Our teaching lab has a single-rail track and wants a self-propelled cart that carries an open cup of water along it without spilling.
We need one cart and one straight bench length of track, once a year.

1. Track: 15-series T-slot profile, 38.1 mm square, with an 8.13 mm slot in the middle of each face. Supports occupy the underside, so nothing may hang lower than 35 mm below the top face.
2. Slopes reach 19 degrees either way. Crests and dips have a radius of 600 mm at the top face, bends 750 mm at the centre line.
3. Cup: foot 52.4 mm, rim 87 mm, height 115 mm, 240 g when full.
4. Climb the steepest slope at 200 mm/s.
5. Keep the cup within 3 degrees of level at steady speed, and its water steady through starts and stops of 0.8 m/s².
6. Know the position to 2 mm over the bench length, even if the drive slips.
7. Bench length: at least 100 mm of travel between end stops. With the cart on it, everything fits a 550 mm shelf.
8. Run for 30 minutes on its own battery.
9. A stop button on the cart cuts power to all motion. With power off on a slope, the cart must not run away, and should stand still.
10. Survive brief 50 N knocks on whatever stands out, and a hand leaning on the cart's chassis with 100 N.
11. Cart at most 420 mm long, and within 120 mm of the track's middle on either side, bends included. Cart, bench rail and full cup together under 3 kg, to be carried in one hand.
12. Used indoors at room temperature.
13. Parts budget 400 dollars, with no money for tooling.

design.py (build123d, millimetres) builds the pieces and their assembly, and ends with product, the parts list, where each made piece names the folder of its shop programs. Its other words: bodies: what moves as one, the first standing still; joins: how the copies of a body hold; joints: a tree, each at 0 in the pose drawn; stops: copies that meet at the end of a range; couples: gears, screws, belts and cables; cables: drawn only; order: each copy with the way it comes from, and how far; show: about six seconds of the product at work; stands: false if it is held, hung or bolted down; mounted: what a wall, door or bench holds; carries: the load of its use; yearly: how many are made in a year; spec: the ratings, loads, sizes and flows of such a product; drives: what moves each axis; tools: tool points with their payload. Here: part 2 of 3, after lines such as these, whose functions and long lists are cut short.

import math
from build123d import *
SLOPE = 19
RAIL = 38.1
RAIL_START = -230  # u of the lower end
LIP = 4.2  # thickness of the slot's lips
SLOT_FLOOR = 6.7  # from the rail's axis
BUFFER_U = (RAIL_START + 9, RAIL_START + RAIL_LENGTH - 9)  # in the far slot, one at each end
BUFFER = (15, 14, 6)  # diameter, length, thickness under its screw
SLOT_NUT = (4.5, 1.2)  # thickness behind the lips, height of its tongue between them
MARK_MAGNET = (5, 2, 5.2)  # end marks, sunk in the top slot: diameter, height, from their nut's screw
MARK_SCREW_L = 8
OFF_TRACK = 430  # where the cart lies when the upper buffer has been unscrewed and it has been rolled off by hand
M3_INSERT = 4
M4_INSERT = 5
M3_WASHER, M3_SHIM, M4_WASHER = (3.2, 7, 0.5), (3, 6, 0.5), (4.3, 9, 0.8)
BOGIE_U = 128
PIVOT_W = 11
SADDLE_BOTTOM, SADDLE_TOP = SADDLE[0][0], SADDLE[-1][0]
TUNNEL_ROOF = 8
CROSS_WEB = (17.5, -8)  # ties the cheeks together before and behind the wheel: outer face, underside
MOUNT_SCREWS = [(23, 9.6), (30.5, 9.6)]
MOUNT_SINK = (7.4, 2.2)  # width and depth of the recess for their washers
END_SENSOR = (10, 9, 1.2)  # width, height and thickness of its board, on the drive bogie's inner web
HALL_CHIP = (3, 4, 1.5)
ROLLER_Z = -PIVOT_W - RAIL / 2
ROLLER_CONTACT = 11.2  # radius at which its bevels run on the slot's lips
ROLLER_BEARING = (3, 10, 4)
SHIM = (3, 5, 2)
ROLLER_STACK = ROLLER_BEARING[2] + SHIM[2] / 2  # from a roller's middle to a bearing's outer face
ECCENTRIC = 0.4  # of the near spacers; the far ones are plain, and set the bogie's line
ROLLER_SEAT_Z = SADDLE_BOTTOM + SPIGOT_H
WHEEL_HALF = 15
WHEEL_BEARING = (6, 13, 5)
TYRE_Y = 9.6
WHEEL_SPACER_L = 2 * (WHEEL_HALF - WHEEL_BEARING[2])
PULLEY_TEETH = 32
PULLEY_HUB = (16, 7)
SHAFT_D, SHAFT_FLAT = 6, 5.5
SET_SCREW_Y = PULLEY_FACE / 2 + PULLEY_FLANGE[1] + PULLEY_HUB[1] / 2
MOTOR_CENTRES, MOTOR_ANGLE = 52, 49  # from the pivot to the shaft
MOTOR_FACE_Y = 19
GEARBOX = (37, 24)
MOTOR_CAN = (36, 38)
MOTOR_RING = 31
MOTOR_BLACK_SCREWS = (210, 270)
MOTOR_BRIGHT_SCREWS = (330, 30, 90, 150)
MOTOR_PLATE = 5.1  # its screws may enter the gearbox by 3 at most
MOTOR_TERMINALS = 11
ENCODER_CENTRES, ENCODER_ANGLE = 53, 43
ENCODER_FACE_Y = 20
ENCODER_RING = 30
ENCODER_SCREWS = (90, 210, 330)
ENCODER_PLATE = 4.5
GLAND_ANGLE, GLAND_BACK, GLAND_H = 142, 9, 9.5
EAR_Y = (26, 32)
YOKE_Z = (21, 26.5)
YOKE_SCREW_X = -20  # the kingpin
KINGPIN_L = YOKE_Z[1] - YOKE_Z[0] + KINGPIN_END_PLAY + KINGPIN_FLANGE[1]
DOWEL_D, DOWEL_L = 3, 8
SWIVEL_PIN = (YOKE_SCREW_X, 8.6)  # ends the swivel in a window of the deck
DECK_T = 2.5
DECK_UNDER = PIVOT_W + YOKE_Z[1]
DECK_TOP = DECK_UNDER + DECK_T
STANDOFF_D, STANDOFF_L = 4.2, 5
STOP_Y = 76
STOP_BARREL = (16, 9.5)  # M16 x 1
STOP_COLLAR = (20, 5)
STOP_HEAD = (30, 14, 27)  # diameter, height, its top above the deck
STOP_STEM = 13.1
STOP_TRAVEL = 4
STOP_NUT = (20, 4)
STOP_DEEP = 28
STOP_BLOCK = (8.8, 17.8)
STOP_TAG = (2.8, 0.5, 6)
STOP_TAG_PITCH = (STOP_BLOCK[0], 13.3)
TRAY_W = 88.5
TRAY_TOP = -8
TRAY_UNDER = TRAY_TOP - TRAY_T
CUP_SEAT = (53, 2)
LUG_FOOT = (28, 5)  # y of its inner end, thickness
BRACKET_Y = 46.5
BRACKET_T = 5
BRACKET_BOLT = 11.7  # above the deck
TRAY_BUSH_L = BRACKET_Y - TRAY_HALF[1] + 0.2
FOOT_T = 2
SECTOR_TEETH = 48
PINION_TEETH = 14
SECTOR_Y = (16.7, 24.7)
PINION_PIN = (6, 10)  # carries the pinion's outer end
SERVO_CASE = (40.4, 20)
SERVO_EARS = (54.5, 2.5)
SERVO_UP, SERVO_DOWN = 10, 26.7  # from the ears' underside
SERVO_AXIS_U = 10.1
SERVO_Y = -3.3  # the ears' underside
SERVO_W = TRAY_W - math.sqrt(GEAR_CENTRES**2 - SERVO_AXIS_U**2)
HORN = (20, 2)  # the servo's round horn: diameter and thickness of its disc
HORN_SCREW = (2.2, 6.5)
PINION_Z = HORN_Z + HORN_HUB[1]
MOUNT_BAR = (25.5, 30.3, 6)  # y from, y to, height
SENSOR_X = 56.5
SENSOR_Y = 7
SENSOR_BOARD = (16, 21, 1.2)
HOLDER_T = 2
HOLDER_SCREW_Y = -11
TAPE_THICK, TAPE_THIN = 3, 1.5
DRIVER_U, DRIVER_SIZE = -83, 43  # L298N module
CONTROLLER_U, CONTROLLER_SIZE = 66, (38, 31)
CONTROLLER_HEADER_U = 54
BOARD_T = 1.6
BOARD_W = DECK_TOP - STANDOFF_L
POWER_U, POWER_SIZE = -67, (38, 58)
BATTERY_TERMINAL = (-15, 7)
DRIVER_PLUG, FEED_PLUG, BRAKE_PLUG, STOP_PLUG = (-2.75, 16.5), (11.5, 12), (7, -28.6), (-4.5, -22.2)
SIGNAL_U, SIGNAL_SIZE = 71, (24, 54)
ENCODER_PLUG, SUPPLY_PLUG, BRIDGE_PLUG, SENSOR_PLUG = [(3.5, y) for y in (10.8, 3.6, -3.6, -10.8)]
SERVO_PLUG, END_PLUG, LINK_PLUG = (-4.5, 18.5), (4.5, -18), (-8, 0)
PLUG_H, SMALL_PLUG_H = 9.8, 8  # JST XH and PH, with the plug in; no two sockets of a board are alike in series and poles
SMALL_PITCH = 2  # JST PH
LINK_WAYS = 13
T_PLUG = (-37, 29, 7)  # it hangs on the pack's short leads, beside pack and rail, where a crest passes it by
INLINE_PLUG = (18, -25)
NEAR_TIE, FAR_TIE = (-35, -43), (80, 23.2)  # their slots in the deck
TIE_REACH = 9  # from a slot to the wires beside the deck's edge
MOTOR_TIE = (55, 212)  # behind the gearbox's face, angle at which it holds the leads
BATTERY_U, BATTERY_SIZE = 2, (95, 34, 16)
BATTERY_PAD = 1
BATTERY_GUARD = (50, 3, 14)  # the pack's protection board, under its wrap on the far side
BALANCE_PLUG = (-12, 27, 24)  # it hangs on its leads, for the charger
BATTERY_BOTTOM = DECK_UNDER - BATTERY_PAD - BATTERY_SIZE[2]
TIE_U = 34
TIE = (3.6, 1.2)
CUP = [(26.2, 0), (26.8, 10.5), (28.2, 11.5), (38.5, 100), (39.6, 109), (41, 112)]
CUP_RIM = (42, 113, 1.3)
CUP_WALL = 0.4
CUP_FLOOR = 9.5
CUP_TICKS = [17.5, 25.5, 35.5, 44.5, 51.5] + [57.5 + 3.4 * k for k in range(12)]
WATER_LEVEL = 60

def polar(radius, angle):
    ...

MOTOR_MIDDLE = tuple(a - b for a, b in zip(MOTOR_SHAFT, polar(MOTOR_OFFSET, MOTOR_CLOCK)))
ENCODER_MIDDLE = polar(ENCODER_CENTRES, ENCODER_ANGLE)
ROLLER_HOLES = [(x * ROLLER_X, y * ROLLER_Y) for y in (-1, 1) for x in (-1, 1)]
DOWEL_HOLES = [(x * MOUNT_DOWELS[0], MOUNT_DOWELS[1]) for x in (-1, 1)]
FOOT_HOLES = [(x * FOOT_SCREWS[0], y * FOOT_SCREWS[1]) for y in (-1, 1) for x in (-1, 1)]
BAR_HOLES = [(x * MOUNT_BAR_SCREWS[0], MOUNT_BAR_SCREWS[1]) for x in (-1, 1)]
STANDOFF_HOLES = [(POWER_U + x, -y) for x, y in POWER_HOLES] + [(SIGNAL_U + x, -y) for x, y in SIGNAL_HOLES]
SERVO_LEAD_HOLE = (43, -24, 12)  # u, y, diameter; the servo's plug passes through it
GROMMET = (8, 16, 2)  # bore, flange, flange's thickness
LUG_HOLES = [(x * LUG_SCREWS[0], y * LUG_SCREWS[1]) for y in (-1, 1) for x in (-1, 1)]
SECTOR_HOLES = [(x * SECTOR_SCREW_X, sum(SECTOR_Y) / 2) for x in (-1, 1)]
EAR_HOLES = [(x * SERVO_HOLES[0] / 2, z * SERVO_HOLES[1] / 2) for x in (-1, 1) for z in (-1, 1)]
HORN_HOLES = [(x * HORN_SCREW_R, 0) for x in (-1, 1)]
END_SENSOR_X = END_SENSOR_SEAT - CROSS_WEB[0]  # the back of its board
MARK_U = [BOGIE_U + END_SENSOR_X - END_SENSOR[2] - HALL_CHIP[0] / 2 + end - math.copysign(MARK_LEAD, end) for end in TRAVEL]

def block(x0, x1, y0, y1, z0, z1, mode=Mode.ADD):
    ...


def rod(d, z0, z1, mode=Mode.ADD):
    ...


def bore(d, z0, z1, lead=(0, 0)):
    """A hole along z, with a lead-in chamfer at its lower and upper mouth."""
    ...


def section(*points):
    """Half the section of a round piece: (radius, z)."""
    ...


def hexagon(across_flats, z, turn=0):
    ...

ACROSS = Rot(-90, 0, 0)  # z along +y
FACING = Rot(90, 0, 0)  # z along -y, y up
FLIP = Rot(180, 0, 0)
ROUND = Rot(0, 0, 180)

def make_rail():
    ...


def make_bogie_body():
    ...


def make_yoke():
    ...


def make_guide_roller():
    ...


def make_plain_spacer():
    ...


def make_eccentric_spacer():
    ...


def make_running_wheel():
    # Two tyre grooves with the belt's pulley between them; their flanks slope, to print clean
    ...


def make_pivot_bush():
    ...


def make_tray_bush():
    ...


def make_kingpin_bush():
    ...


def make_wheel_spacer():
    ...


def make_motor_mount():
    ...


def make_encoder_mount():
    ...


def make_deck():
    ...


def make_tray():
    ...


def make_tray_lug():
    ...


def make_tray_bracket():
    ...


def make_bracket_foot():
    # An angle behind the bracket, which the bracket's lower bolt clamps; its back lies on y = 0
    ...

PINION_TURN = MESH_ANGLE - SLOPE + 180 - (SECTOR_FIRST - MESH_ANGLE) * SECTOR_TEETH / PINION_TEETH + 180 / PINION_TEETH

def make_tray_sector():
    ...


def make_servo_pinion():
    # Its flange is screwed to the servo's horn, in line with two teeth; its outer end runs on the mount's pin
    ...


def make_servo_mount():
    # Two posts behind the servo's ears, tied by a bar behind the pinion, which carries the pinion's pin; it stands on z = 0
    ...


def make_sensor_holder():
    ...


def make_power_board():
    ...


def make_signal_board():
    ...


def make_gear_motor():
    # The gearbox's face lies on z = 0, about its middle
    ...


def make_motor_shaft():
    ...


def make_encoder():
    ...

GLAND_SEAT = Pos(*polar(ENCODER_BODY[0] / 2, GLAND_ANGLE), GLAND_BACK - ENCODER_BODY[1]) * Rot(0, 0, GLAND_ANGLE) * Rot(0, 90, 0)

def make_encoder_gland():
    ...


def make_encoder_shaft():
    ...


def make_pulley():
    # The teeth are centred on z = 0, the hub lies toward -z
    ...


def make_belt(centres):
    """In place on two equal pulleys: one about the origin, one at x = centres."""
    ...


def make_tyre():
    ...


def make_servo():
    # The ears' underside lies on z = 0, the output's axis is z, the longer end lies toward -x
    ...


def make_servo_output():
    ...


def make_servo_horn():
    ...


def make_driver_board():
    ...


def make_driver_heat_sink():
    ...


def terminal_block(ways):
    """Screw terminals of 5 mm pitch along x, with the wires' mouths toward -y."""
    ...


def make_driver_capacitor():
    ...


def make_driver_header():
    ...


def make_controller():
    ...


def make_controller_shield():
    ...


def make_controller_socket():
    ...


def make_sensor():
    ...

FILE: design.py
def make_end_sensor():
    # Its back lies on x = 0, and its chip looks down from z = 0
    (width, height, thick), (chip_l, chip_w, chip_t) = END_SENSOR, HALL_CHIP
    with BuildPart() as sensor:
        block(-thick, 0, -width / 2, width / 2, 0, height)
        block(-thick - chip_l, -thick, -chip_w / 2, chip_w / 2, 0, chip_t)
        block(-thick - 3, -thick, -2.5, 2.5, height - 3, height - 1)  # the ribbon's sleeve
    return sensor.part


def make_stop_body():
    with BuildPart() as body:  # its collar sits on z = 0
        rod(STOP_COLLAR[0], 0, STOP_COLLAR[1])
        fillet(body.edges().group_by(Axis.Z)[-1], 1.2)
        rod(STOP_BARREL[0], -STOP_BARREL[1], 0)
        bore(STOP_STEM + 0.3, 0, STOP_COLLAR[1])
    return body.part


def make_stop_head():
    d, height, top = STOP_HEAD
    with BuildPart() as head:
        rod(d, top - height, top)
        fillet(head.edges().group_by(Axis.Z)[-1], height / 2)
        fillet(head.edges().group_by(Axis.Z)[0], 1.5)
        rod(STOP_STEM, STOP_TRAVEL + 0.2, top - height)
    return head.part


def make_stop_nut():
    d, height = STOP_NUT
    with BuildPart() as nut:
        rod(d, -DECK_T - height, -DECK_T)
        with PolarLocations(d / 2, 12):
            bore(2, -DECK_T - height, -DECK_T)
        bore(STOP_BARREL[0], -DECK_T - height, -DECK_T)
    return nut.part


def make_stop_contacts():
    (width, length), side, top = STOP_BLOCK, STOP_COLLAR[0] / 2, -STOP_BARREL[1]
    with BuildPart() as contacts:
        block(-side, side, -side, side, top - 6, top)
        fillet(contacts.edges().filter_by(Axis.Z), 2)
        with GridLocations(width, 0, 2, 1):
            block(0.15 - width / 2, width / 2 - 0.15, -length / 2, length / 2, -STOP_DEEP, top - 6)
        with Locations((0, 0, -STOP_DEEP - STOP_TAG[2] / 2)):
            with GridLocations(*STOP_TAG_PITCH, 2, 2):
                Box(*STOP_TAG)
    return contacts.part


def make_pad(length, width, thick):
    with BuildPart() as pad:
        block(-length / 2, length / 2, -width / 2, width / 2, 0, thick)
    return pad.part


def make_battery():
    (x, y, z), (length, thick, height) = BATTERY_SIZE, BATTERY_GUARD
    with BuildPart() as battery:
        block(-x / 2, x / 2, -y / 2, y / 2, 0, z)
        fillet(battery.edges(), 2)
        block(-length / 2, length / 2, 0, y / 2 + thick, (z - height) / 2, (z + height) / 2)  # protection board; its thermistor lies between the cells
        fillet(battery.faces().sort_by(Axis.Y)[-1].edges(), 1.5)
    return battery.part


def make_balance_plug():
    with BuildPart() as plug:  # its leads enter at +x
        block(-3.8, 3.8, -2, 2, -6.1, 6.1)
        block(-3.8, 1, 2, 2.7, -4.5, 4.5)  # key
    return plug.part


def make_battery_tie():
    (width, thick), half = TIE, BATTERY_SIZE[1] / 2
    with BuildPart() as tie:  # it is opened to change the battery
        with BuildSketch(Plane.YZ):
            with Locations((0, (BATTERY_BOTTOM + DECK_TOP) / 2)):
                RectangleRounded(2 * (half + thick), DECK_TOP - BATTERY_BOTTOM + 2 * thick, thick + 0.3)
                RectangleRounded(2 * half, DECK_TOP - BATTERY_BOTTOM, 0.3, mode=Mode.SUBTRACT)
        extrude(amount=width / 2, both=True)
        block(-2.8, 2.8, half, half + 4.4, DECK_UNDER - 7.5, DECK_UNDER - 2)  # head, beside the pack
    return tie.part


def make_harness_tie():
    # It passes through a slot at the origin and round the deck's edge
    wires, thick = -TIE_REACH, 1
    with BuildPart() as tie:
        with BuildSketch(Plane.YZ):
            for grow, mode in ((thick, Mode.ADD), (0, Mode.SUBTRACT)):
                with Locations((wires, DECK_T / 2)):
                    Circle(3.6 + grow, mode=mode)
                with Locations((wires / 2, DECK_T / 2)):
                    Rectangle(TIE_REACH - thick + 2 * grow, DECK_T + 2 * grow, mode=mode)
        extrude(amount=1.25, both=True)
        block(-2.4, 2.4, wires - 2.2, wires + 2.2, 4.8, 8.4)  # head
        block(-1.25, 1.25, wires - 0.5, wires + 0.5, 8.4, 11)
    return tie.part


def make_motor_tie():
    # Round the motor's can, with the leads under it at +x, so that nothing pulls at the soldered tags
    can = MOTOR_CAN[0] / 2
    with BuildPart() as tie:
        with BuildSketch():
            for r, mode in ((can + 1, Mode.ADD), (can, Mode.SUBTRACT)):
                Circle(r, mode=mode)
                Polygon(polar(r, -30), (r + 1.8, -1.9), (r + 1.8, 1.9), polar(r, 30), align=None, mode=mode)
        extrude(amount=1.25, both=True)
        with Locations(Rot(0, 0, 120)):
            block(can + 0.5, can + 4, -2.2, 2.2, -2.4, 2.4)  # head
    return tie.part


def make_board_plug(ways, pitch=2.5, depth=5.8, height=PLUG_H):
    """A keyed socket with its plug in; the row runs along x."""
    half = (ways + 1) * pitch / 2
    with BuildPart() as plug:
        block(-half, half, -depth / 2, depth / 2, 0, height - 2.5)
        block(0.6 - half, half - 0.6, 0.7 - depth / 2, depth / 2 - 0.7, height - 2.5, height)
        with GridLocations(pitch, 0, ways, 1):
            block(-0.8, 0.8, -1, 1, height - 1, height, Mode.SUBTRACT)
    return plug.part


def make_small_plug(ways):
    return make_board_plug(ways, SMALL_PITCH, 4.5, SMALL_PLUG_H)


def make_t_plug():
    with BuildPart() as plug:  # both halves, mated
        block(-11, 11, -6.5, 6.5, -3.8, 3.8)
        fillet(plug.edges().filter_by(Axis.X), 1)
        with GridLocations(2.2, 0, 7, 1):
            block(-0.4, 0.4, -7, 7, 3.3, 4, Mode.SUBTRACT)
    return plug.part


def make_inline_plug():
    with BuildPart() as plug:  # both halves, mated
        block(-12, 2, -6, 6, -7, 0)
        block(2, 12, -5.5, 5.5, -6.2, 0)
        block(-3, 7, -2, 2, -8.2, -6)  # latch
    return plug.part


def make_grommet():
    # The deck's top lies on z = 0
    inner, flange, lip = GROMMET
    with BuildPart() as grommet:
        rod(flange, 0, lip)
        rod(flange, -DECK_T - lip, -DECK_T)
        fillet(grommet.edges().filter_by(GeomType.CIRCLE), 0.4 * lip)
        rod(SERVO_LEAD_HOLE[2], -DECK_T, 0)
        bore(inner, -DECK_T - lip, lip)
        fillet([e for e in grommet.edges().filter_by(GeomType.CIRCLE) if abs(e.radius - inner / 2) < 0.01], 0.2 * lip)
    return grommet.part


def make_cable_label():
    with BuildPart() as label:
        rod(5.2, -6.5, 6.5)
        block(0, 20, -0.2, 0.2, -6.5, 6.5)
        bore(4.8, -6.5, 6.5)
    return label.part


def make_buffer():
    d, length, seat = BUFFER
    with BuildPart() as buffer:
        rod(d, 0, length)
        fillet(buffer.edges().group_by(Axis.Z)[-1], 1)
        bore(4.2, 0, seat)
        bore(7.6, seat, length)
    return buffer.part


def make_slot_nut():
    thick, tongue = SLOT_NUT
    with BuildPart() as nut:  # for a slot of 8
        block(-8, 8, -6.7, 6.7, -thick, 0)
        block(-8, 8, -3.9, 3.9, 0, tongue)
        bore(4, -thick, tongue)
    return nut.part


def cup_radius(z):
    (r0, z0), (r1, z1) = CUP[2:4]
    return r0 + (r1 - r0) * (z - z0) / (z1 - z0)


def make_cup():
    rim_r, rim_z, roll = CUP_RIM
    inside = [(r - CUP_WALL, z + CUP_WALL) for r, z in CUP[:1:-1]]
    foot = CUP[0][0]
    with BuildPart() as cup:
        revolve(section((0, CUP_FLOOR), (foot - 3, CUP_FLOOR), (foot - 2, 0), *CUP, (rim_r, rim_z), (rim_r - 1, rim_z + 0.5), *inside, (CUP[1][0] - CUP_WALL, CUP[1][1] + CUP_WALL), (0, CUP[1][1] + CUP_WALL)), Axis.Z)
        with Locations((0, 0, rim_z)):
            Torus(rim_r, roll)
        for z in CUP_TICKS:
            r = cup_radius(z)
            with BuildSketch(Plane.XZ.rotated((0, 0, -96))):
                with Locations((r + 0.35, z)):
                    Rectangle(1, 0.5)
            revolve(axis=Axis.Z, revolution_arc=12, mode=Mode.SUBTRACT)
    return cup.part


def make_water():
    floor, (r, z) = CUP[1][1] + CUP_WALL, CUP[2]
    with BuildPart() as water:
        revolve(section((0, floor), (CUP[1][0] - CUP_WALL, floor), (r - CUP_WALL, z + CUP_WALL), (cup_radius(WATER_LEVEL - CUP_WALL) - CUP_WALL, WATER_LEVEL), (0, WATER_LEVEL)), Axis.Z)
    return water.part


# ---------------------------------------------------------------- standard parts


def shank(d, length):
    return [(0, -length), (0.38 * d, -length), (d / 2, 0.12 * d - length), (d / 2, 0)]


def make_cap_screw(d, length):
    head, key = {3: (5.5, 2.5), 4: (7, 3)}[d]
    with BuildPart() as screw:
        revolve(section(*shank(d, length), (head / 2, 0), (head / 2, 0.9 * d), (0.45 * head, d), (0, d)), Axis.Z)
        extrude(hexagon(key, d), -0.55 * d, mode=Mode.SUBTRACT)
    return screw.part


def make_button_screw(d, length, head=None, height=None):
    head, height, key = head or 1.9 * d, height or 0.55 * d, {3: 2, 4: 2.5}[d]
    with BuildPart() as screw:
        with BuildSketch(Plane.XZ):
            with BuildLine():
                Polyline((0.4 * d, height), (0, height), *shank(d, length), (head / 2, 0), (head / 2, 0.15 * height))
                RadiusArc((0.4 * d, height), (head / 2, 0.15 * height), 0.62 * head)
            make_face()
        revolve(axis=Axis.Z)
        extrude(hexagon(key, height), -0.6 * height, mode=Mode.SUBTRACT)
    return screw.part


def make_countersunk_screw(d, length):
    with BuildPart() as screw:
        revolve(section(*shank(d, length)[:3], (d / 2, -0.62 * d), (1.12 * d, 0), (0, 0)), Axis.Z)
        extrude(hexagon(2, 0), -1.3, mode=Mode.SUBTRACT)
    return screw.part


def make_tapping_screw(d, length):
    with BuildPart() as screw:
        revolve(section((0, -length), (0.1 * d, -length), (d / 2, 0.8 * d - length), (d / 2, 0), (0.95 * d, 0), (0.95 * d, 0.45 * d), (0.64 * d, 0.83 * d), (0, 0.83 * d)), Axis.Z)
        with PolarLocations(0, 2, 0, 180):
            block(-0.5 * d, 0.5 * d, -0.1 * d, 0.1 * d, 0.35 * d, d, Mode.SUBTRACT)
    return screw.part


def make_set_screw(d, length):
    with BuildPart() as screw:
        revolve(section(*shank(d, length), (0, 0)), Axis.Z)
        extrude(hexagon(2, 0), -2, mode=Mode.SUBTRACT)
    return screw.part


def make_nut(d, locking=False):
    flats, height, collar = {3: (5.5, 2.4, 4), 4: (7, 3.2, 5)}[d]
    bevel = 0.062 * flats
    with BuildPart() as nut:
        extrude(hexagon(flats, 0), height)
        revolve(section((0, 0), (flats / 2, 0), (flats / 2 + 2 * bevel, 1.6 * bevel), (flats / 2 + 2 * bevel, height - 1.6 * bevel), (flats / 2, height), (0, height)), Axis.Z, mode=Mode.INTERSECT)
        if locking:
            revolve(section((0, height), (0.47 * flats, height), (0.4 * flats, collar), (0, collar)), Axis.Z)
        bore(d, 0, collar)
    return nut.part


def make_ring(inner, outer, z0, z1):
    with BuildPart() as ring:
        rod(outer, z0, z1)
        bore(inner, z0, z1)
    return ring.part


def make_washer(size):
    inner, outer, thick = size
    return make_ring(inner, outer, 0, thick)


def make_bearing_rings(size):
    d, outer, width = size
    split = d + 0.32 * (outer - d)
    with BuildPart() as inner:
        rod(split, 0, width)
        bore(d, 0, width, (0.15, 0.15))
    return inner.part, make_ring(split + 0.1, outer, 0, width)


def make_magnet():
    with BuildPart() as magnet:
        rod(MARK_MAGNET[0], 0, MARK_MAGNET[1])
        chamfer(magnet.edges().filter_by(GeomType.CIRCLE), 0.15)
    return magnet.part


def make_dowel(d, length):
    with BuildPart() as dowel:
        rod(d, 0, length)
        chamfer(dowel.edges().filter_by(GeomType.CIRCLE), 0.3)
    return dowel.part


# ---------------------------------------------------------------- places

CART = Pos(0, 0, RAIL * math.cos(math.radians(SLOPE)) - RAIL_START * math.sin(math.radians(SLOPE))) * Rot(0, -SLOPE, 0)
DRIVE = CART * Pos(BOGIE_U, 0, PIVOT_W)
TRAIL = CART * Pos(-BOGIE_U, 0, PIVOT_W) * ROUND
BOGIES = [DRIVE, TRAIL]
SIDES = [ROUND, Rot(0, 0, 0)]  # near, far
TRAY = CART * Pos(0, 0, TRAY_W) * Rot(0, SLOPE, 0)
SPACERS = [b * Pos(x, y, SADDLE_BOTTOM) * (ROUND if x < 0 else Rot(0, 0, 0)) for b in BOGIES for x, y in ROLLER_HOLES]
ECCENTRICS, PLAINS = [s for s in SPACERS if s.position.Y < 0], [s for s in SPACERS if s.position.Y > 0]
ROLLERS = [s * Pos(ECCENTRIC if s.position.Y < 0 else 0, 0, ROLLER_Z - SADDLE_BOTTOM) for s in SPACERS]
KINGPINS = [b * Pos(YOKE_SCREW_X, 0, YOKE_Z[1]) for b in BOGIES]
ROLLER_BEARINGS = [r * Pos(0, 0, z) for r in ROLLERS for z in (SHIM[2] / 2, -ROLLER_STACK)]
BELTS = [DRIVE * FACING * Rot(0, 0, MOTOR_ANGLE), TRAIL * FACING * Rot(0, 0, ENCODER_ANGLE)]
WHEELS = [b * Rot(0, 0, 180 / PULLEY_TEETH) for b in BELTS]
WHEEL_BEARINGS = [w * Pos(0, 0, z) for w in WHEELS for z in (WHEEL_SPACER_L / 2, -WHEEL_HALF)]
PULLEYS = [BELTS[0] * Pos(MOTOR_CENTRES, 0, 0) * Rot(0, 0, 90 + 180 / PULLEY_TEETH), BELTS[1] * Pos(ENCODER_CENTRES, 0, 0)]
MOUNT_SEATS = [b * Pos(x, y, TUNNEL_ROOF + MOUNT_SINK[1]) * FLIP for b in BOGIES for x, y in MOUNT_SCREWS]
MOTOR = DRIVE * Pos(MOTOR_MIDDLE[0], MOTOR_FACE_Y, MOTOR_MIDDLE[1]) * FACING
ENCODER = TRAIL * Pos(ENCODER_MIDDLE[0], ENCODER_FACE_Y, ENCODER_MIDDLE[1]) * FACING
SERVO = CART * Pos(SERVO_AXIS_U, SERVO_Y, SERVO_W) * ACROSS
OUTPUT = SERVO * Rot(0, 0, -PINION_TURN)
DRIVER = CART * Pos(DRIVER_U, 0, DECK_TOP + TAPE_THICK)
CONTROLLER = CART * Pos(CONTROLLER_U, 0, DECK_TOP + TAPE_THIN)
POWER = CART * Pos(POWER_U, 0, BOARD_W) * FLIP
SIGNAL = CART * Pos(SIGNAL_U, 0, BOARD_W) * FLIP
HOLDER = TRAY * Pos(SENSOR_X, SENSOR_Y, TRAY_TOP)
BUFFERS = [CART * Pos(u, RAIL / 2, -RAIL / 2) * ACROSS for u in BUFFER_U]
MARKS = [CART * Pos(u - MARK_MAGNET[2], 0, 0) for u in MARK_U]
SENSOR_SEAT = DRIVE * Pos(END_SENSOR_X, 0, CROSS_WEB[1])
STOP = CART * Pos(0, STOP_Y, DECK_TOP)
BATTERY = CART * Pos(BATTERY_U, 0, BATTERY_BOTTOM)
CUP_PLACE = TRAY * Pos(0, 0, TRAY_TOP - CUP_SEAT[1])

if __name__ == "__main__":
    bogie_body, yoke, roller, wheel = make_bogie_body(), make_yoke(), make_guide_roller(), make_running_wheel()
    eccentric_spacer, plain_spacer, kingpin_bush = make_eccentric_spacer(), make_plain_spacer(), make_kingpin_bush()
    slot_nut, buffer, magnet = make_slot_nut(), make_buffer(), make_magnet()
    pivot_bush, tray_bush, wheel_spacer, tyre, pulley = make_pivot_bush(), make_tray_bush(), make_wheel_spacer(), make_tyre(), make_pulley()
    lug, bracket, foot = make_tray_lug(), make_tray_bracket(), make_bracket_foot()
    roller_inner, roller_outer = make_bearing_rings(ROLLER_BEARING)
    wheel_inner, wheel_outer = make_bearing_rings(WHEEL_BEARING)
    shim, m3_shim, m3_washer, m4_washer = (make_washer(size) for size in (SHIM, M3_SHIM, M3_WASHER, M4_WASHER))
    m3_insert, m4_insert, standoff = make_ring(3, M3_INSERT, -6, 0), make_ring(4, M4_INSERT, -6, 0), make_ring(3, STANDOFF_D, 0, STANDOFF_L)
    m3_nut, m3_lock_nut, m4_nut, m4_lock_nut = make_nut(3), make_nut(3, True), make_nut(4), make_nut(4, True)
    m3x8, m3x10, m3x12, m3x30, m4x8, m4x12, m4x16, m4x70 = (make_cap_screw(*size) for size in ((3, 8), (3, 10), (3, 12), (3, 30), (4, 8), (4, 12), (4, 16), (4, 70)))
    button_m3x6, button_m3x8, button_m3x10, button_m4x20 = (make_button_screw(*size) for size in ((3, 6), (3, 8), (3, 10), (4, 20)))
    set_screw, sunk_screw, dowel = make_set_screw(4, 5), make_countersunk_screw(3, 8), make_dowel(DOWEL_D, DOWEL_L)
    mark_screw, horn_screw = make_set_screw(4, MARK_SCREW_L), make_tapping_screw(*HORN_SCREW)
    two_way, capacitor, tie = terminal_block(2), make_driver_capacitor(), make_battery_tie()
    plugs = {ways: make_board_plug(ways) for ways in (3, 4)}
    motor_screw = lambda a: MOTOR * Pos(*polar(MOTOR_RING / 2, a), MOTOR_PLATE)

    assembly = Compound(children=[
        CART * Pos(RAIL_START, 0, -RAIL / 2) * make_rail(),  # Rail-1
        *[p * Pos(0, 0, -LIP) * slot_nut for p in BUFFERS + MARKS],  # Slot nut
        *[p * buffer for p in BUFFERS],  # Buffer
        *[p * Pos(0, 0, BUFFER[2]) * m4x16 for p in BUFFERS],  # Buffer screw
        *[p * Pos(MARK_MAGNET[2], 0, SLOT_NUT[1] - LIP) * magnet for p in MARKS],  # Mark magnet
        *[p * Pos(0, 0, SLOT_FLOOR - RAIL / 2 + MARK_SCREW_L) * mark_screw for p in MARKS],  # Mark screw
        *[b * bogie_body for b in BOGIES],  # Bogie body
        SENSOR_SEAT * make_end_sensor(),  # End sensor-1
        *[s * eccentric_spacer for s in ECCENTRICS],  # Eccentric spacer
        *[s * plain_spacer for s in PLAINS],  # Plain spacer
        *[r * roller for r in ROLLERS],  # Guide roller
        *[p * roller_inner for p in ROLLER_BEARINGS],  # Roller bearing inner ring
        *[p * roller_outer for p in ROLLER_BEARINGS],  # Roller bearing outer ring
        *[r * Pos(0, 0, -SHIM[2] / 2) * shim for r in ROLLERS],  # Shim
        *[r * Pos(0, 0, ROLLER_SEAT_Z - ROLLER_Z) * m3_shim for r in ROLLERS],  # Roller washer
        *[r * Pos(0, 0, ROLLER_SEAT_Z - ROLLER_Z + M3_SHIM[2]) * m3x30 for r in ROLLERS],  # Roller screw
        *[r * Pos(0, 0, -ROLLER_STACK) * FLIP * m3_lock_nut for r in ROLLERS],  # Roller nut
        *[w * wheel for w in WHEELS],  # Running wheel
        *[w * Pos(0, 0, z) * tyre for w in WHEELS for z in (TYRE_Y, -TYRE_Y)],  # Tyre
        *[p * wheel_inner for p in WHEEL_BEARINGS],  # Wheel bearing inner ring
        *[p * wheel_outer for p in WHEEL_BEARINGS],  # Wheel bearing outer ring
        *[w * Pos(0, 0, -WHEEL_SPACER_L / 2) * wheel_spacer for w in WHEELS],  # Wheel spacer
        *[b * s * Pos(0, EAR_Y[0], 0) * FACING * pivot_bush for b in BOGIES for s in SIDES],  # Pivot bush
        *[b * Pos(0, -EAR_Y[1], 0) * FACING * m4x70 for b in BOGIES],  # Pivot bolt
        *[b * Pos(0, EAR_Y[1], 0) * ACROSS * Rot(0, 0, -SLOPE) * m4_nut for b in BOGIES],  # Pivot nut
        DRIVE * make_motor_mount(),  # Motor mount-1
        TRAIL * make_encoder_mount(),  # Encoder mount-1
        *[TRAIL * Pos(x, y, SADDLE_TOP) * FLIP * m3_insert for x, y in MOUNT_SCREWS],  # Mount insert
        *[p * m3_washer for p in MOUNT_SEATS],  # Mount washer
        *[p * Pos(0, 0, M3_WASHER[2]) * button_m3x10 for p in MOUNT_SEATS],  # Mount screw
        MOTOR * make_gear_motor(),  # Gear motor-1
        PULLEYS[0] * Pos(0, 0, -MOTOR_FACE_Y) * make_motor_shaft(),  # Motor shaft-1
        *[motor_screw(a) * m3x8 for a in MOTOR_BLACK_SCREWS],  # Motor cap screw
        *[motor_screw(a) * button_m3x8 for a in MOTOR_BRIGHT_SCREWS],  # Motor button screw
        ENCODER * make_encoder(),  # Encoder-1
        ENCODER * GLAND_SEAT * make_encoder_gland(),  # Encoder gland-1
        PULLEYS[1] * Pos(0, 0, -ENCODER_FACE_Y) * make_encoder_shaft(),  # Encoder shaft-1
        *[ENCODER * Pos(*polar(ENCODER_RING / 2, a), ENCODER_PLATE) * m3x8 for a in ENCODER_SCREWS],  # Encoder screw
        *[p * pulley for p in PULLEYS],  # Pulley
        *[p * Pos(0, 0, -SET_SCREW_Y) * Rot(0, 0, a) * Rot(0, 90, 0) * Pos(0, 0, r + 5) * set_screw for p in PULLEYS for a, r in ((0, SHAFT_FLAT - SHAFT_D / 2), (90, SHAFT_D / 2))],  # Set screw
        BELTS[0] * make_belt(MOTOR_CENTRES),  # Drive belt-1
        BELTS[1] * make_belt(ENCODER_CENTRES),  # Encoder belt-1
        CART * Pos(0, 0, DECK_UNDER) * make_deck(),  # Deck-1
        *[b * yoke for b in BOGIES],  # Yoke
        *[p * dowel for p in [b * Pos(*SWIVEL_PIN, YOKE_Z[0]) for b in BOGIES] + [CART * Pos(u, y, DECK_UNDER) for u, y in DOWEL_HOLES]],  # Dowel
        *[p * Pos(0, 0, -KINGPIN_L) * kingpin_bush for p in KINGPINS],  # Kingpin bush
        *[p * Pos(0, 0, DECK_T) * m3x12 for p in KINGPINS],  # Yoke screw
        *[p * Pos(0, 0, -KINGPIN_L) * FLIP * m3_nut for p in KINGPINS],  # Yoke nut
        STOP * make_stop_body(),  # Stop button-1
        STOP * make_stop_head(),  # Stop button head-1
        STOP * make_stop_nut(),  # Stop button nut-1
        STOP * make_stop_contacts(),  # Stop button contacts-1
        *[CART * s * Pos(0, BRACKET_Y, DECK_TOP) * foot for s in SIDES],  # Bracket foot
        *[CART * Pos(u, y, DECK_TOP + FOOT_T) * m3x10 for u, y in FOOT_HOLES],  # Foot screw
        *[CART * Pos(u, y, DECK_UNDER) * FLIP * m3_nut for u, y in FOOT_HOLES + BAR_HOLES],  # Deck nut
        *[CART * s * Pos(0, BRACKET_Y, DECK_TOP) * ROUND * FACING * bracket for s in SIDES],  # Tray bracket
        *[CART * s * Pos(0, BRACKET_Y - FOOT_T, DECK_TOP + BRACKET_BOLT) * FACING * m4x12 for s in SIDES],  # Bracket bolt
        *[CART * s * Pos(0, BRACKET_Y + BRACKET_T, DECK_TOP + BRACKET_BOLT) * ACROSS * Rot(0, 0, -SLOPE) * m4_nut for s in SIDES],  # Bracket nut
        *[TRAY * s * Pos(0, BRACKET_Y, 0) * FACING * tray_bush for s in SIDES],  # Tray bush
        *[TRAY * s * Pos(0, BRACKET_Y + BRACKET_T, 0) * ACROSS * button_m4x20 for s in SIDES],  # Tray pivot screw
        *[TRAY * s * Pos(0, BRACKET_Y - TRAY_BUSH_L, 0) * FACING * m4_washer for s in SIDES],  # Tray pivot washer
        *[TRAY * s * Pos(0, BRACKET_Y - TRAY_BUSH_L - M4_WASHER[2], 0) * FACING * m4_lock_nut for s in SIDES],  # Tray pivot nut
        CART * Pos(0, 0, DECK_TOP) * make_servo_mount(),  # Servo mount-1
        *[CART * Pos(u, y, DECK_TOP + MOUNT_BAR[2]) * m3_washer for u, y in BAR_HOLES],  # Servo mount washer
        *[CART * Pos(u, y, DECK_TOP + MOUNT_BAR[2] + M3_WASHER[2]) * m3x12 for u, y in BAR_HOLES],  # Servo mount screw
        *[CART * Pos(u, SERVO_Y + SERVO_EARS[1], SERVO_W + w) * FACING * m4_insert for u, w in EAR_HOLES],  # Servo insert
        *[CART * Pos(u, SERVO_Y, SERVO_W + w) * FACING * m4x8 for u, w in EAR_HOLES],  # Servo screw
        SERVO * make_servo(),  # Servo-1
        OUTPUT * make_servo_output(),  # Servo output-1
        OUTPUT * Pos(0, 0, PINION_Z) * make_servo_pinion(),  # Servo pinion-1
        OUTPUT * make_servo_horn(),  # Servo horn-1
        OUTPUT * Pos(0, 0, PINION_Z) * button_m3x6,  # Horn screw-1
        *[OUTPUT * Pos(x, y, PINION_Z - HORN[1]) * FLIP * horn_screw for x, y in HORN_HOLES],  # Pinion screw
        CART * Pos(SERVO_AXIS_U, MOUNT_BAR[1], SERVO_W) * FACING * make_dowel(*PINION_PIN),  # Pinion pin-1
        TRAY * Pos(0, 0, TRAY_UNDER) * make_tray(),  # Tray-1
        *[TRAY * s * lug for s in SIDES],  # Tray lug
        *[TRAY * Pos(x, y, TRAY_UNDER - LUG_FOOT[1]) * FLIP * button_m3x10 for x, y in LUG_HOLES],  # Lug screw
        TRAY * Pos(0, SECTOR_Y[1], 0) * FACING * make_tray_sector(),  # Tray sector-1

        *[TRAY * Pos(x, y, TRAY_UNDER) * m3_insert for x, y in SECTOR_HOLES],  # Sector insert
        *[TRAY * Pos(x, y, TRAY_TOP - CUP_SEAT[1] - 0.09) * sunk_screw for x, y in SECTOR_HOLES],  # Sector screw
        HOLDER * make_sensor_holder(),  # Sensor holder-1
        HOLDER * Pos(0, 0, HOLDER_T) * make_sensor(),  # Tilt sensor-1
        TRAY * Pos(SENSOR_X, HOLDER_SCREW_Y, TRAY_TOP + HOLDER_T) * make_button_screw(4, 12, 11, 2.4),  # Sensor screw-1
        TRAY * Pos(SENSOR_X, HOLDER_SCREW_Y, TRAY_UNDER) * FLIP * m4_nut,  # Sensor nut-1
        CUP_PLACE * make_cup(),  # Cup-1
        CUP_PLACE * make_water(),  # Water-1
        *[CART * Pos(u, y, DECK_TOP) * FLIP * standoff for u, y in STANDOFF_HOLES],  # Standoff
        POWER * make_power_board(),  # Power board-1
        SIGNAL * make_signal_board(),  # Signal board-1
        *[CART * Pos(u, y, BOARD_W - BOARD_T) * FLIP * button_m3x6 for u, y in STANDOFF_HOLES],  # Board screw
        DRIVER * Pos(2, 0, -TAPE_THICK) * make_pad(36, 32, TAPE_THICK),  # Driver tape-1
        DRIVER * make_driver_board(),  # Motor driver-1
        DRIVER * make_driver_heat_sink(),  # Driver heat sink-1
        *[DRIVER * s * Pos(0, 17.5, 0) * ROUND * Pos(9 * k, 0, BOARD_T) * two_way for s, k in zip(SIDES, (1, -1))],  # Driver output terminal
        DRIVER * Pos(17, -5.5, BOARD_T) * Rot(0, 0, 90) * terminal_block(3),  # Driver supply terminal-1
        DRIVER * Pos(18, 9, BOARD_T) * make_driver_header(),  # Driver header-1
        *[DRIVER * Pos(6, y, BOARD_T) * capacitor for y in (-6, 6)],  # Driver capacitor
        CONTROLLER * Pos(5, 0, -TAPE_THIN) * make_pad(24, 26, TAPE_THIN),  # Controller tape-1
        CONTROLLER * make_controller(),  # Controller-1
        CONTROLLER * make_controller_shield(),  # Controller shield-1
        CONTROLLER * make_controller_socket(),  # Controller socket-1
        CART * Pos(BATTERY_U, 0, DECK_UNDER - BATTERY_PAD) * make_pad(*BATTERY_SIZE[:2], BATTERY_PAD),  # Battery pad-1
        BATTERY * make_battery(),  # Battery-1
        CART * Pos(*BALANCE_PLUG) * make_balance_plug(),  # Balance plug-1
        *[CART * Pos(u, 0, 0) * tie for u in (-TIE_U, TIE_U)],  # Battery tie
        *[CART * p * make_harness_tie() for p in (Pos(*NEAR_TIE, DECK_UNDER), Pos(*FAR_TIE, DECK_TOP) * FLIP)],  # Harness tie
        MOTOR * Pos(0, 0, -MOTOR_TIE[0]) * Rot(0, 0, MOTOR_TIE[1]) * make_motor_tie(),  # Motor tie-1
        CART * Pos(*SERVO_LEAD_HOLE[:2], DECK_TOP) * make_grommet(),  # Grommet-1
        CART * Pos(*T_PLUG) * make_t_plug(),  # Battery plug-1
        CART * Pos(*INLINE_PLUG, DECK_UNDER) * make_inline_plug(),  # Encoder plug-1
        CART * Pos(-100.5, -41.5, 11) * make_cable_label(),  # Cable label-1
        POWER * Pos(*BATTERY_TERMINAL, BOARD_T) * Rot(0, 0, -90) * two_way,  # Battery terminal-1
        *[b * Pos(*p, BOARD_T) * plugs[3] for b, p in ((POWER, DRIVER_PLUG), (SIGNAL, SERVO_PLUG))],  # Three-way plug
        *[b * Pos(*p, BOARD_T) * plugs[4] for b, p in ((POWER, FEED_PLUG), (SIGNAL, SUPPLY_PLUG))],  # Four-way plug
        POWER * Pos(*BRAKE_PLUG, BOARD_T) * make_board_plug(5),  # Five-way plug-1
        POWER * Pos(*STOP_PLUG, BOARD_T) * make_small_plug(4),  # Stop plug-1
        SIGNAL * Pos(*END_PLUG, BOARD_T) * make_small_plug(3),  # Small three-way plug-1
        SIGNAL * Pos(*SENSOR_PLUG, BOARD_T) * make_small_plug(4),  # Small four-way plug-1
        SIGNAL * Pos(*ENCODER_PLUG, BOARD_T) * make_small_plug(5),  # Small five-way plug-1
        SIGNAL * Pos(*BRIDGE_PLUG, BOARD_T) * make_small_plug(6),  # Small six-way plug-1
        SIGNAL * Pos(*LINK_PLUG, BOARD_T) * Rot(0, 0, 90) * make_small_plug(LINK_WAYS),  # Link plug-1
    ])


# ---------------------------------------------------------------- product


def at(place, *point):
    return [round(v, 3) for v in (place * Pos(*point)).position]


def way(place, *direction):
    return [round(v, 5) for v in (place * Pos(*direction)).position - place.position]


def named(piece, *numbers):
    return [f"{piece}-{k}" for k in numbers]


def every(piece, count):
    return named(piece, *range(1, count + 1))


def printed(folder, finish="#5a5c60 plastic"):
    return {"folder": folder, "material": "PETG", "finish": finish}


def unit(name, material, finish, grams, **more):
    return {"bought": name, "material": material, "finish": finish, "grams": grams, **more}


def thread(d, start, end, male=False):
    return {"male": male, "d": d, "pitch": {3: 0.5, 4: 0.7, 16: 1}[d], "from": list(start), "to": list(end)}


def put(copies, direction=None, travel=30, **more):
    return {"put": [copies] if isinstance(copies, str) else copies, **({"from": direction, "travel": travel} if direction else {}), **more}


UPHILL, ABOVE, BELOW = way(CART, 1, 0, 0), way(CART, 0, 0, 1), way(CART, 0, 0, -1)
NEAR, FAR, UP, DOWN = [0, -1, 0], [0, 1, 0], [0, 0, 1], [0, 0, -1]
BLACK, BRIGHT = "blackened steel", "zinc steel"
MOTOR_NAME = "gear motor 37 mm, long can, 12 V, 300 rpm, 0.12 N m, 0.42 N m and 2 A stalled"
ENCODER_NAME = "incremental optical encoder 38 mm, 600 pulses, 5 to 24 V, open collector, with cable"
SERVO_NAME = "hobby servo standard 55 g, metal gears, 180 deg, 320 deg/s, 0.9 N m and 2 A stalled at 5 V"
DRIVER_NAME = "L298N motor driver module, 12 V, 2 A"
CONTROLLER_NAME = "ESP32 controller module, 5 V, with pin header"
STOP_NAME = "emergency stop button 16 mm, 30 mm head, twist release, 2 NC"
BATTERY_NAME = "lithium polymer battery 3S, 11.1 V, 1500 mAh, with 8 A protection board (cuts out at 3 V a cell), thermistor and balance lead"


def bearing(kind, k):
    return [f"{kind} bearing inner ring-{k}", f"{kind} bearing outer ring-{k}"]


def spacers_of(b):
    return named("Eccentric spacer", 2 * b + 1, 2 * b + 2) + named("Plain spacer", 2 * b + 1, 2 * b + 2)


def bogie_copies(b):
    """What is fast to bogie b: 0 drives, 1 counts."""
    rollers, pairs = range(4 * b + 1, 4 * b + 5), range(8 * b + 1, 8 * b + 9)
    fast = [f"Bogie body-{b + 1}", *[c for piece in ("Mount washer", "Mount screw") for c in named(piece, 2 * b + 1, 2 * b + 2)]]
    fast += [c for piece in ("Roller washer", "Roller screw", "Shim", "Roller nut") for c in named(piece, *rollers)]
    return fast + spacers_of(b) + named("Roller bearing inner ring", *pairs)


def yoke_copies(b):
    """Yoke b, and what its pivot bolt clamps to it."""
    return [f"{piece}-{b + 1}" for piece in ("Yoke", "Dowel", "Pivot bolt", "Pivot nut", "Wheel spacer")] + [c for piece in ("Pivot bush", "Wheel bearing inner ring") for c in named(piece, 2 * b + 1, 2 * b + 2)]


def roller_group(k):
    return {"group": f"roller {k}", "steps": [
        put(f"Guide roller-{k}"), put(bearing("Roller", 2 * k), BELOW, 12), put(f"Shim-{k}", ABOVE, 12), put(bearing("Roller", 2 * k - 1), ABOVE, 12)]}


def bogie_steps(b):
    """Wheel, bushes and rollers of bogie b; `first` is the side of its bolt's head."""
    first, second = (NEAR, FAR) if b == 0 else (FAR, NEAR)
    rollers = range(4 * b + 1, 4 * b + 5)
    return [
        put(f"Bogie body-{b + 1}"), put(spacers_of(b), BELOW, 15),
        {"group": f"wheel {b + 1}", "steps": [
            put(f"Running wheel-{b + 1}"), put(bearing("Wheel", 2 * b + 1), first, 12), put(f"Wheel spacer-{b + 1}", second, 30), put(bearing("Wheel", 2 * b + 2), second, 12),
            put(named("Tyre", 2 * b + 1, 2 * b + 2), in_place="opened")]},
        put(f"@wheel {b + 1}", BELOW, 40),
        put(("Drive belt-1", "Encoder belt-1")[b], in_place="threaded"),  # down through the slot and over the loose wheel, before the bushes' noses enter its bearings
        put(f"Pivot bush-{2 * b + 1}", first, 30), put(f"Pivot bush-{2 * b + 2}", second, 30),
        *[step for k in rollers for step in (
            {"group": f"axle {k}", "steps": [put(f"Roller screw-{k}"), put(f"Roller washer-{k}", BELOW, 32)]}, put(f"@axle {k}", ABOVE, 60), roller_group(k), put(f"@roller {k}", BELOW, 25))],
        put(named("Roller nut", *rollers), BELOW, 12)]


def pulley_steps(b, side):
    return [put(f"Pulley-{b + 1}", side, 30), put(f"Set screw-{2 * b + 1}", way(PULLEYS[b], 1, 0, 0), 12), put(f"Set screw-{2 * b + 2}", way(PULLEYS[b], 0, 1, 0), 12)]


DRIVER_PARTS = ["Motor driver-1", "Driver heat sink-1", *every("Driver output terminal", 2), "Driver supply terminal-1", "Driver header-1", *every("Driver capacitor", 2)]
CONTROLLER_PARTS = ["Controller-1", "Controller shield-1", "Controller socket-1"]
POWER_PARTS = ["Battery terminal-1", "Three-way plug-1", "Four-way plug-1", "Five-way plug-1", "Stop plug-1"]
SIGNAL_PARTS = ["Three-way plug-2", "Four-way plug-2", "Small three-way plug-1", "Small four-way plug-1", "Small five-way plug-1", "Small six-way plug-1", "Link plug-1"]
FREE = {"after": {"travel": OFF_TRACK}}
GEAR_RATIO = SECTOR_TEETH / PINION_TEETH


def run_to(travel, lean, seconds):
    rollers = {f"roller {k}": math.copysign(1, -r.position.Y) * math.degrees(travel / ROLLER_CONTACT) for k, r in enumerate(ROLLERS, 1)}
    return {"move": {"travel": travel, "tray pitch": lean, **rollers}, "seconds": seconds}


RED, DARK, GREY, WHITE, GREEN, ORANGE, BROWN = "#c02c28 plastic", "black rubber", "#8c8c8c plastic", "#d0d0d0 plastic", "#3c8c40 plastic", "#d8782c plastic", "#4a2818 plastic"


def lead(d, finishes, start, end, points, rows=((0, 0, 0), (0, 0, 0))):
    """Wires side by side through points (u, y, w, body if not the deck), with their headings at both ends; rows: from wire to wire at the start, on the way if it differs, and at the end."""
    wires = []
    for n, finish in enumerate(finishes):
        side, last = n - (len(finishes) - 1) / 2, len(points) - 1
        spots = [Vector(p[:3]) + Vector(rows[-1 if k >= last - 1 else -2 if k > 1 else 0]) * side for k, p in enumerate(points)]
        runs = [(b - a).normalized() for a, b in zip(spots, spots[1:])]
        headings = [Vector(start), *[a + b for a, b in zip(runs, runs[1:])], Vector(end)]
        through = [[(*p, "deck")[3], at(CART, *s), way(CART, *h.normalized())] for p, s, h in zip(points, spots, headings)]
        wires.append({"d": d, "finish": finish, "through": through})
    return wires


def on_cart(place, *point):
    return tuple((CART.inverse() * place * Pos(*point)).position)


def mouth(board, plug, height=PLUG_H):
    return on_cart(board, *plug, BOARD_T + height - 0.5)


def small_mouth(board, plug, free=0):
    """The middle of the wires in a JST PH plug, of which so many more poles are free at the row's start than at its end."""
    return mouth(board, (plug[0] + free * SMALL_PITCH / 2, plug[1]), SMALL_PLUG_H)


def below(board, plug, u, y, w):
    return tuple(Vector(mouth(board, plug)) + (u, y, -w))


def at_guard(x):
    """Where a lead leaves the lower edge of the pack's protection board."""
    return on_cart(BATTERY, x, BATTERY_SIZE[1] / 2 + BATTERY_GUARD[1], (BATTERY_SIZE[2] - BATTERY_GUARD[2]) / 2 + 2)


def battery_pole(side):
    return on_cart(POWER, BATTERY_TERMINAL[0] - 3, BATTERY_TERMINAL[1] + 2.5 * side, BOARD_T + 3.4)


def at_tilt_sensor(y):
    return *on_cart(HOLDER, SENSOR_BOARD[0] / 2 + 14, y, HOLDER_T + SENSOR_BOARD[2] + 2.6), "tray"


def at_controller(y):
    return on_cart(CONTROLLER, CONTROLLER_HEADER_U - CONTROLLER_U, y, -20)


def in_far_tie(side):
    return FAR_TIE[0], FAR_TIE[1] + TIE_REACH + 0.9 * side, DECK_UNDER + DECK_T / 2


def along_motor(side):
    """A lead runs along the can, under its tie, and turns back to the tag at the can's end."""
    x, y = polar(MOTOR_CAN[0] / 2 + 0.9, MOTOR_TIE[1] - 2.7 * side)
    end, tag = -GEARBOX[1] - MOTOR_CAN[1], side * MOTOR_TERMINALS
    points = [(x, y, 6 - MOTOR_TIE[0]), (x, y, end - 4), (x / 2, (y + tag) / 2, end - 14), (0, tag, end - 5)]
    return [(*on_cart(MOTOR, *p), "drive bogie") for p in points]


def stop_wire(k):
    """From pin k of the stop plug to its tag under the button; two pins side by side go to one contact."""
    x, y = (k // 2 - 0.5) * STOP_TAG_PITCH[0], (k % 2 - 0.5) * STOP_TAG_PITCH[1]
    pin, tag = Vector(small_mouth(POWER, STOP_PLUG)) + ((k - 1.5) * SMALL_PITCH, 0, 0), Vector(on_cart(STOP, x, y, -STOP_DEEP - STOP_TAG[2] + 1))
    way_out = [pin, pin + (0, 3, -8), Vector(-69 + 1.6 * k, 37, 11), Vector(-50 + 1.6 * k, 56 - k, 9), tag + (-16, -5, -4), tag + (-5, -1, -6), tag]
    return lead(1.2, [GREY], FALL, RISE, [tuple(p) for p in way_out])


RISE, FALL, ROW, SMALL_ROW = (0, 0, 1), (0, 0, -1), (2.5, 0, 0), (SMALL_PITCH, 0, 0)
LEVEL = (math.cos(math.radians(SLOPE)), 0, -math.sin(math.radians(SLOPE)))
GLAND_WAY = (-math.cos(math.radians(GLAND_ANGLE)), 0, math.sin(math.radians(GLAND_ANGLE)))
CABLES = [
    # Battery's protection board to T-plug, and on to the power board; the leads cross the rail only next to the bogie
    *lead(3, [RED], (-1, 0.8, -0.7), (-1, 0, 0), [at_guard(6), (-2, 25, 15), (-13, 26.5, 9), (T_PLUG[0] + 11, T_PLUG[1] - 2.5, T_PLUG[2])]),
    *lead(3, [DARK], (-1, 0.8, -0.7), (-1, 0, 0), [at_guard(22), (14, 26, 16.5), (-4, 31, 9.5), (T_PLUG[0] + 11, T_PLUG[1] + 2.5, T_PLUG[2])]),
    *lead(3, [RED], (-1, 0, 0), (1, 0, 0), [(T_PLUG[0] - 11, T_PLUG[1] - 2.5, T_PLUG[2]), (-70, 27, 5), (-87, 26, 6.5), (-97, 17, 14), (-98, 3, 25), battery_pole(-1)]),
    *lead(3, [DARK], (-1, 0, 0), (1, 0, 0), [(T_PLUG[0] - 11, T_PLUG[1] + 2.5, T_PLUG[2]), (-65, 31, 8), (-78, 26, 13), (-89, 11, 17), (-94, -3, 22), battery_pole(1)]),
    # Motor rail and its return to the L298N, both red, down to the deck under the tray's sweep, held there by a strip of tape, and round the deck's edge
    *lead(2.2, [RED], (1, 0, -0.5), RISE, [on_cart(DRIVER, 20, -10.5, 5), (-57.5, -12, 44.5), (-52, -20, 42), (-47, -40, 42), (-35, -53.3, 39), (-18, -51, 32), (6, -43, 30), (14, -36, 20), (0, -32, 13), (-26, -30, 16), (-52, -26, 17), below(POWER, DRIVER_PLUG, 4.5, -3, 9), below(POWER, DRIVER_PLUG, -2.5, 0, 0)]),
    *lead(2.2, [RED], (1, 0, -0.5), RISE, [on_cart(DRIVER, 20, -5.5, 5), (-57.5, -6.5, 44.5), (-49, -15, 42), (-44, -38, 43), (-35, -50.7, 39), (-20, -46, 33.5), (-6, -41, 29), (-5, -30, 23), (-22, -24, 25), (-46, -21, 22), below(POWER, DRIVER_PLUG, 7.5, -2, 6), mouth(POWER, DRIVER_PLUG)]),
    # 5 V to the L298N's logic
    *lead(1.2, [GREY], (1, -0.2, -0.4), RISE, [on_cart(DRIVER, 20, -0.5, 5), (-58.5, -4, 42), (-59, -18, 42), (-66, -27, 50), (-75, -27, 61), (-83, -33, 58), (-74, -39, 49), (-52, -45, 43), (-42, -42, 31), (-52, -30, 27), (-59, -27, 21), below(POWER, DRIVER_PLUG, 3.5, -4, 4), below(POWER, DRIVER_PLUG, 2.5, 0, 0)]),
    # Feed to the signal board: battery sense, enable, 5 V and ground. Like the thin leads that follow, it hangs low only beside the rail, and crosses it above the reach of a crest
    *lead(1.4, [GREY, GREY, ORANGE, GREY], FALL, RISE, [mouth(POWER, FEED_PLUG), below(POWER, FEED_PLUG, 2, -3, 4.5), (-42, -22.5, 19), (-20, -25.5, 12), (28, -25.5, 13.5), (48, -25.5, 11.5), (66, -24, 15), below(SIGNAL, SUPPLY_PLUG, -1, -7, 6.5), mouth(SIGNAL, SUPPLY_PLUG)], [ROW, (0, 1.5, 0), ROW]),
    # L298N to the outer pins of the brake relay's plug, and from the next two to the gear motor, with a loop of slack for the bogie's pitch and swivel; the middle pole is free
    *lead(1.6, [RED], (0, 1, 0), RISE, [on_cart(DRIVER, 11.5, 20.5, 5), (-69, 31, 47), (-63, 42, 39), (-58, 41, 24), below(POWER, BRAKE_PLUG, 5, 5, 6), below(POWER, BRAKE_PLUG, 5, 0, 0)]),
    *lead(1.6, [DARK], (0, 1, 0), RISE, [on_cart(DRIVER, 6.5, 20.5, 5), (-74, 31, 47), (-68, 42, 39), (-65, 41, 24), below(POWER, BRAKE_PLUG, -5, 5, 6), below(POWER, BRAKE_PLUG, -5, 0, 0)]),
    *lead(1.6, [RED], FALL, (0, -1, 0), [below(POWER, BRAKE_PLUG, 2.5, 0, 0), below(POWER, BRAKE_PLUG, 3, 6, 8), (-51, 45, 24), (-48, 46, 39), (-36, 37, 48), (0, 35, 48), (35, 35, 44), (60, 34.5, 42), in_far_tie(-1), (94, 33, 35), (106, 44, 29), (112, 64, 27), (124, 68, 26), (140, 54, 28, "drive bogie"), *along_motor(-1)]),
    *lead(1.6, [DARK], FALL, (0, -1, 0), [below(POWER, BRAKE_PLUG, -2.5, 0, 0), below(POWER, BRAKE_PLUG, 0.5, 7, 9), (-53, 47, 24), (-50, 48, 39), (-36, 39.5, 48), (0, 37.5, 48), (35, 37.5, 44), (60, 37, 42), in_far_tie(1), (96, 35, 40), (107, 45, 39), (113, 64, 38), (125, 68, 38), (140, 54, 39, "drive bogie"), *along_motor(1)]),
    # The stop button's two contacts
    *[wire for k in range(4) for wire in stop_wire(k)],
    # The pack's balance lead
    *lead(1.2, [DARK, WHITE, WHITE, RED], (0, 1, 0), (-1, 0, 0), [on_cart(BATTERY, 16, BATTERY_SIZE[1] / 2 + BATTERY_GUARD[1], BATTERY_SIZE[2] / 2), (13, 26, 26), (2, 27, 24), (BALANCE_PLUG[0] + 3.8, *BALANCE_PLUG[1:])], [(0, 0, 1.5), (0, 0, 2.5)]),
    # End sensor's ribbon, out of the drive bogie's tunnel
    *lead(1, [GREY] * 3, (-1, 0, 0), RISE, [(*on_cart(SENSOR_SEAT, -END_SENSOR[2] - 3, 0, END_SENSOR[1] - 2), "drive bogie"), (100, 1, 12.5), (90, 7, 16.5), (83, 14, 16), below(SIGNAL, END_PLUG, 1.5, 0, 6), small_mouth(SIGNAL, END_PLUG)], [(0, 1, 0), (0.3, 0.3, 1), SMALL_ROW]),
    # Control ribbon from the L298N to the signal board
    *lead(1, [GREY] * 4, RISE, RISE, [on_cart(DRIVER, 18, 9, BOARD_T + 9), (-74, 17, 65), (-68, 38, 70), (-51, 49, 62), (-44, 51, 44), (-34, 44, 29), (0, 36, 24), (46, 25, 20), (61, 17, 20), below(SIGNAL, BRIDGE_PLUG, -4, 2.5, 4), small_mouth(SIGNAL, BRIDGE_PLUG, -2)], [(0.7, 0.7, 0.4), SMALL_ROW]),
    # Servo lead, through the grommet: orange (pulse) to pin 1, red to pin 2, brown (ground) to pin 3
    *lead(1.2, [ORANGE, RED, BROWN], (1, 0, 0), RISE, [on_cart(SERVO, SERVO_CASE[0] / 2 - SERVO_AXIS_U + 0.7, 0, 4 - SERVO_DOWN), (35, -25, 52), (43, -24, 46), (43, -24, 34), (50, -23, 19), below(SIGNAL, SERVO_PLUG, -6, -1, 8), mouth(SIGNAL, SERVO_PLUG)], [(0.6, 0.8, 0.8), ROW]),
    # Tilt sensor's ribbon, 145 long; the tray's full swing takes 130
    *lead(1, [GREY] * 4, LEVEL, RISE, [at_tilt_sensor(0), (88, 15, 53), (94, 36, 46), (97, 55, 32), (96, 53, 13), (89, 37, 6), (73, 24, 14), below(SIGNAL, SENSOR_PLUG, 0, 2, 5), small_mouth(SIGNAL, SENSOR_PLUG)], [(0.5, 0.9, 0.3), SMALL_ROW]),
    # Its interrupt wire, in a loop of its own to the controller's plug
    *lead(1, [GREY], LEVEL, RISE, [at_tilt_sensor(5), (82, 22, 52), (86, 47, 44), (84, 63, 27), (74, 53, 8), (59, 32, 8), (54, 20, 17.5), (54, 12, 18.5), at_controller(8.2)]),
    # Encoder cable to its in-line plug, and its four cores on to the signal board
    *lead(4.5, [DARK], GLAND_WAY, (1, 0, 0), [(*on_cart(ENCODER * GLAND_SEAT, 0, 0, GLAND_H - 1), "encoder bogie"), (-126, -46, 65, "encoder bogie"), (-106, -44, 47), (-100.5, -41.5, 20), (-100.5, -41.5, 2), (-88, -38, -14), (-68, -36, -17), (-46, -35, -8), (-24, -35, 11), (-11, -29, 28), (INLINE_PLUG[0] - 12, INLINE_PLUG[1], DECK_UNDER - 3.5)]),
    *lead(1.2, [WHITE, GREEN, GREEN, GREY], (1, 0, 0), RISE, [(INLINE_PLUG[0] + 12, INLINE_PLUG[1], DECK_UNDER - 3.5), (36, -29, 29), (41, -30, 21), (58, -28, 18), below(SIGNAL, ENCODER_PLUG, -1, -6, 3.5), small_mouth(SIGNAL, ENCODER_PLUG, 1)], [(0, 1.2, 0.9), SMALL_ROW]),
    # Link from the controller's plug to the signal board
    *lead(1, [GREY] * LINK_WAYS, FALL, RISE, [at_controller(-0.6), (58.5, 0, 16.5), (63, 0, 21), small_mouth(SIGNAL, LINK_PLUG)], [(0, 1.2, 0), (0, SMALL_PITCH, 0)]),
]

product = {
    "name": "Monorail cart with self-levelling cup tray",
    "yearly": 1,
    "pieces": {
        "Rail": {"folder": "rail", "material": "aluminium 6063-T6", "finish": "aluminium"},
        "Bogie body": printed("bogie_body"),
        "Yoke": printed("yoke"),
        "Guide roller": printed("guide_roller"),
        "Running wheel": printed("running_wheel"),
        "Motor mount": {"folder": "motor_mount", "material": "aluminium 6061-T6", "finish": "aluminium"},
        "Encoder mount": printed("encoder_mount", "#4a4f58 plastic"),
        "Tray bracket": printed("tray_bracket", "#6c7076 plastic"),
        "Tray lug": printed("tray_lug"),
        "Servo mount": printed("servo_mount"),
        "Tray sector": printed("tray_sector", "black plastic"),
        "Servo pinion": printed("servo_pinion", "black plastic"),
        "Sensor holder": printed("sensor_holder", "black plastic"),
        "Deck": {"folder": "deck", "material": "aluminium 5052-H32", "finish": "aluminium"},
        "Bracket foot": {"folder": "bracket_foot", "material": "aluminium 5052-H32", "finish": "aluminium"},
        "Tray": {"folder": "tray", "material": "aluminium 6061-T6", "finish": "aluminium"},
        "Eccentric spacer": {"folder": "eccentric_spacer", "material": "stainless steel 303", "finish": "stainless steel"},
        "Plain spacer": {"folder": "plain_spacer", "material": "stainless steel 303", "finish": "stainless steel"},
        "Kingpin bush": {"folder": "kingpin_bush", "material": "brass C360", "finish": "brass"},
        "Pivot bush": {"folder": "pivot_bush", "material": "brass C360", "finish": "brass"},
        "Tray bush": {"folder": "tray_bush", "material": "brass C360", "finish": "brass"},
        "Wheel spacer": {"folder": "wheel_spacer", "material": "brass C360", "finish": "brass"},
        "Power board": {"folder": "power_board", "material": "FR4", "finish": "green plastic"},
        "Signal board": {"folder": "signal_board", "material": "FR4", "finish": "green plastic"},
        "Gear motor": unit(MOTOR_NAME, "steel", "zinc steel", 185, threads=[thread(3, (*polar(MOTOR_RING / 2, a), 0), (*polar(MOTOR_RING / 2, a), -3)) for a in range(30, 360, 60)]),
        "Motor shaft": unit(MOTOR_NAME, "steel", "steel", 7),
        "Encoder": unit(ENCODER_NAME, "aluminium", "black paint", 80, threads=[thread(3, (*polar(ENCODER_RING / 2, a), 0), (*polar(ENCODER_RING / 2, a), -5)) for a in ENCODER_SCREWS]),
        "Encoder gland": unit(ENCODER_NAME, "brass", "nickel", 6),
        "Encoder shaft": unit(ENCODER_NAME, "stainless steel", "steel", 6),
        "Pulley": unit("timing pulley GT2, 32 teeth, 6 mm belt, bore 6", "aluminium 6061", "aluminium", 10,
                       threads=[thread(4, (*polar(SHAFT_D / 2, a), -SET_SCREW_Y), (*polar(PULLEY_HUB[0] / 2, a), -SET_SCREW_Y)) for a in (0, 90)]),
        "Drive belt": unit("timing belt GT2, 6 wide, endless, 168 long, 84 teeth", "rubber", "black rubber", 1.3, flexible=True),
        "Encoder belt": unit("timing belt GT2, 6 wide, endless, 170 long, 85 teeth", "rubber", "black rubber", 1.3, flexible=True),
        "Tyre": unit("flat silicone ring, bore 15, 5 x 4, 40 Shore A", "silicone", "black rubber", 1.4),
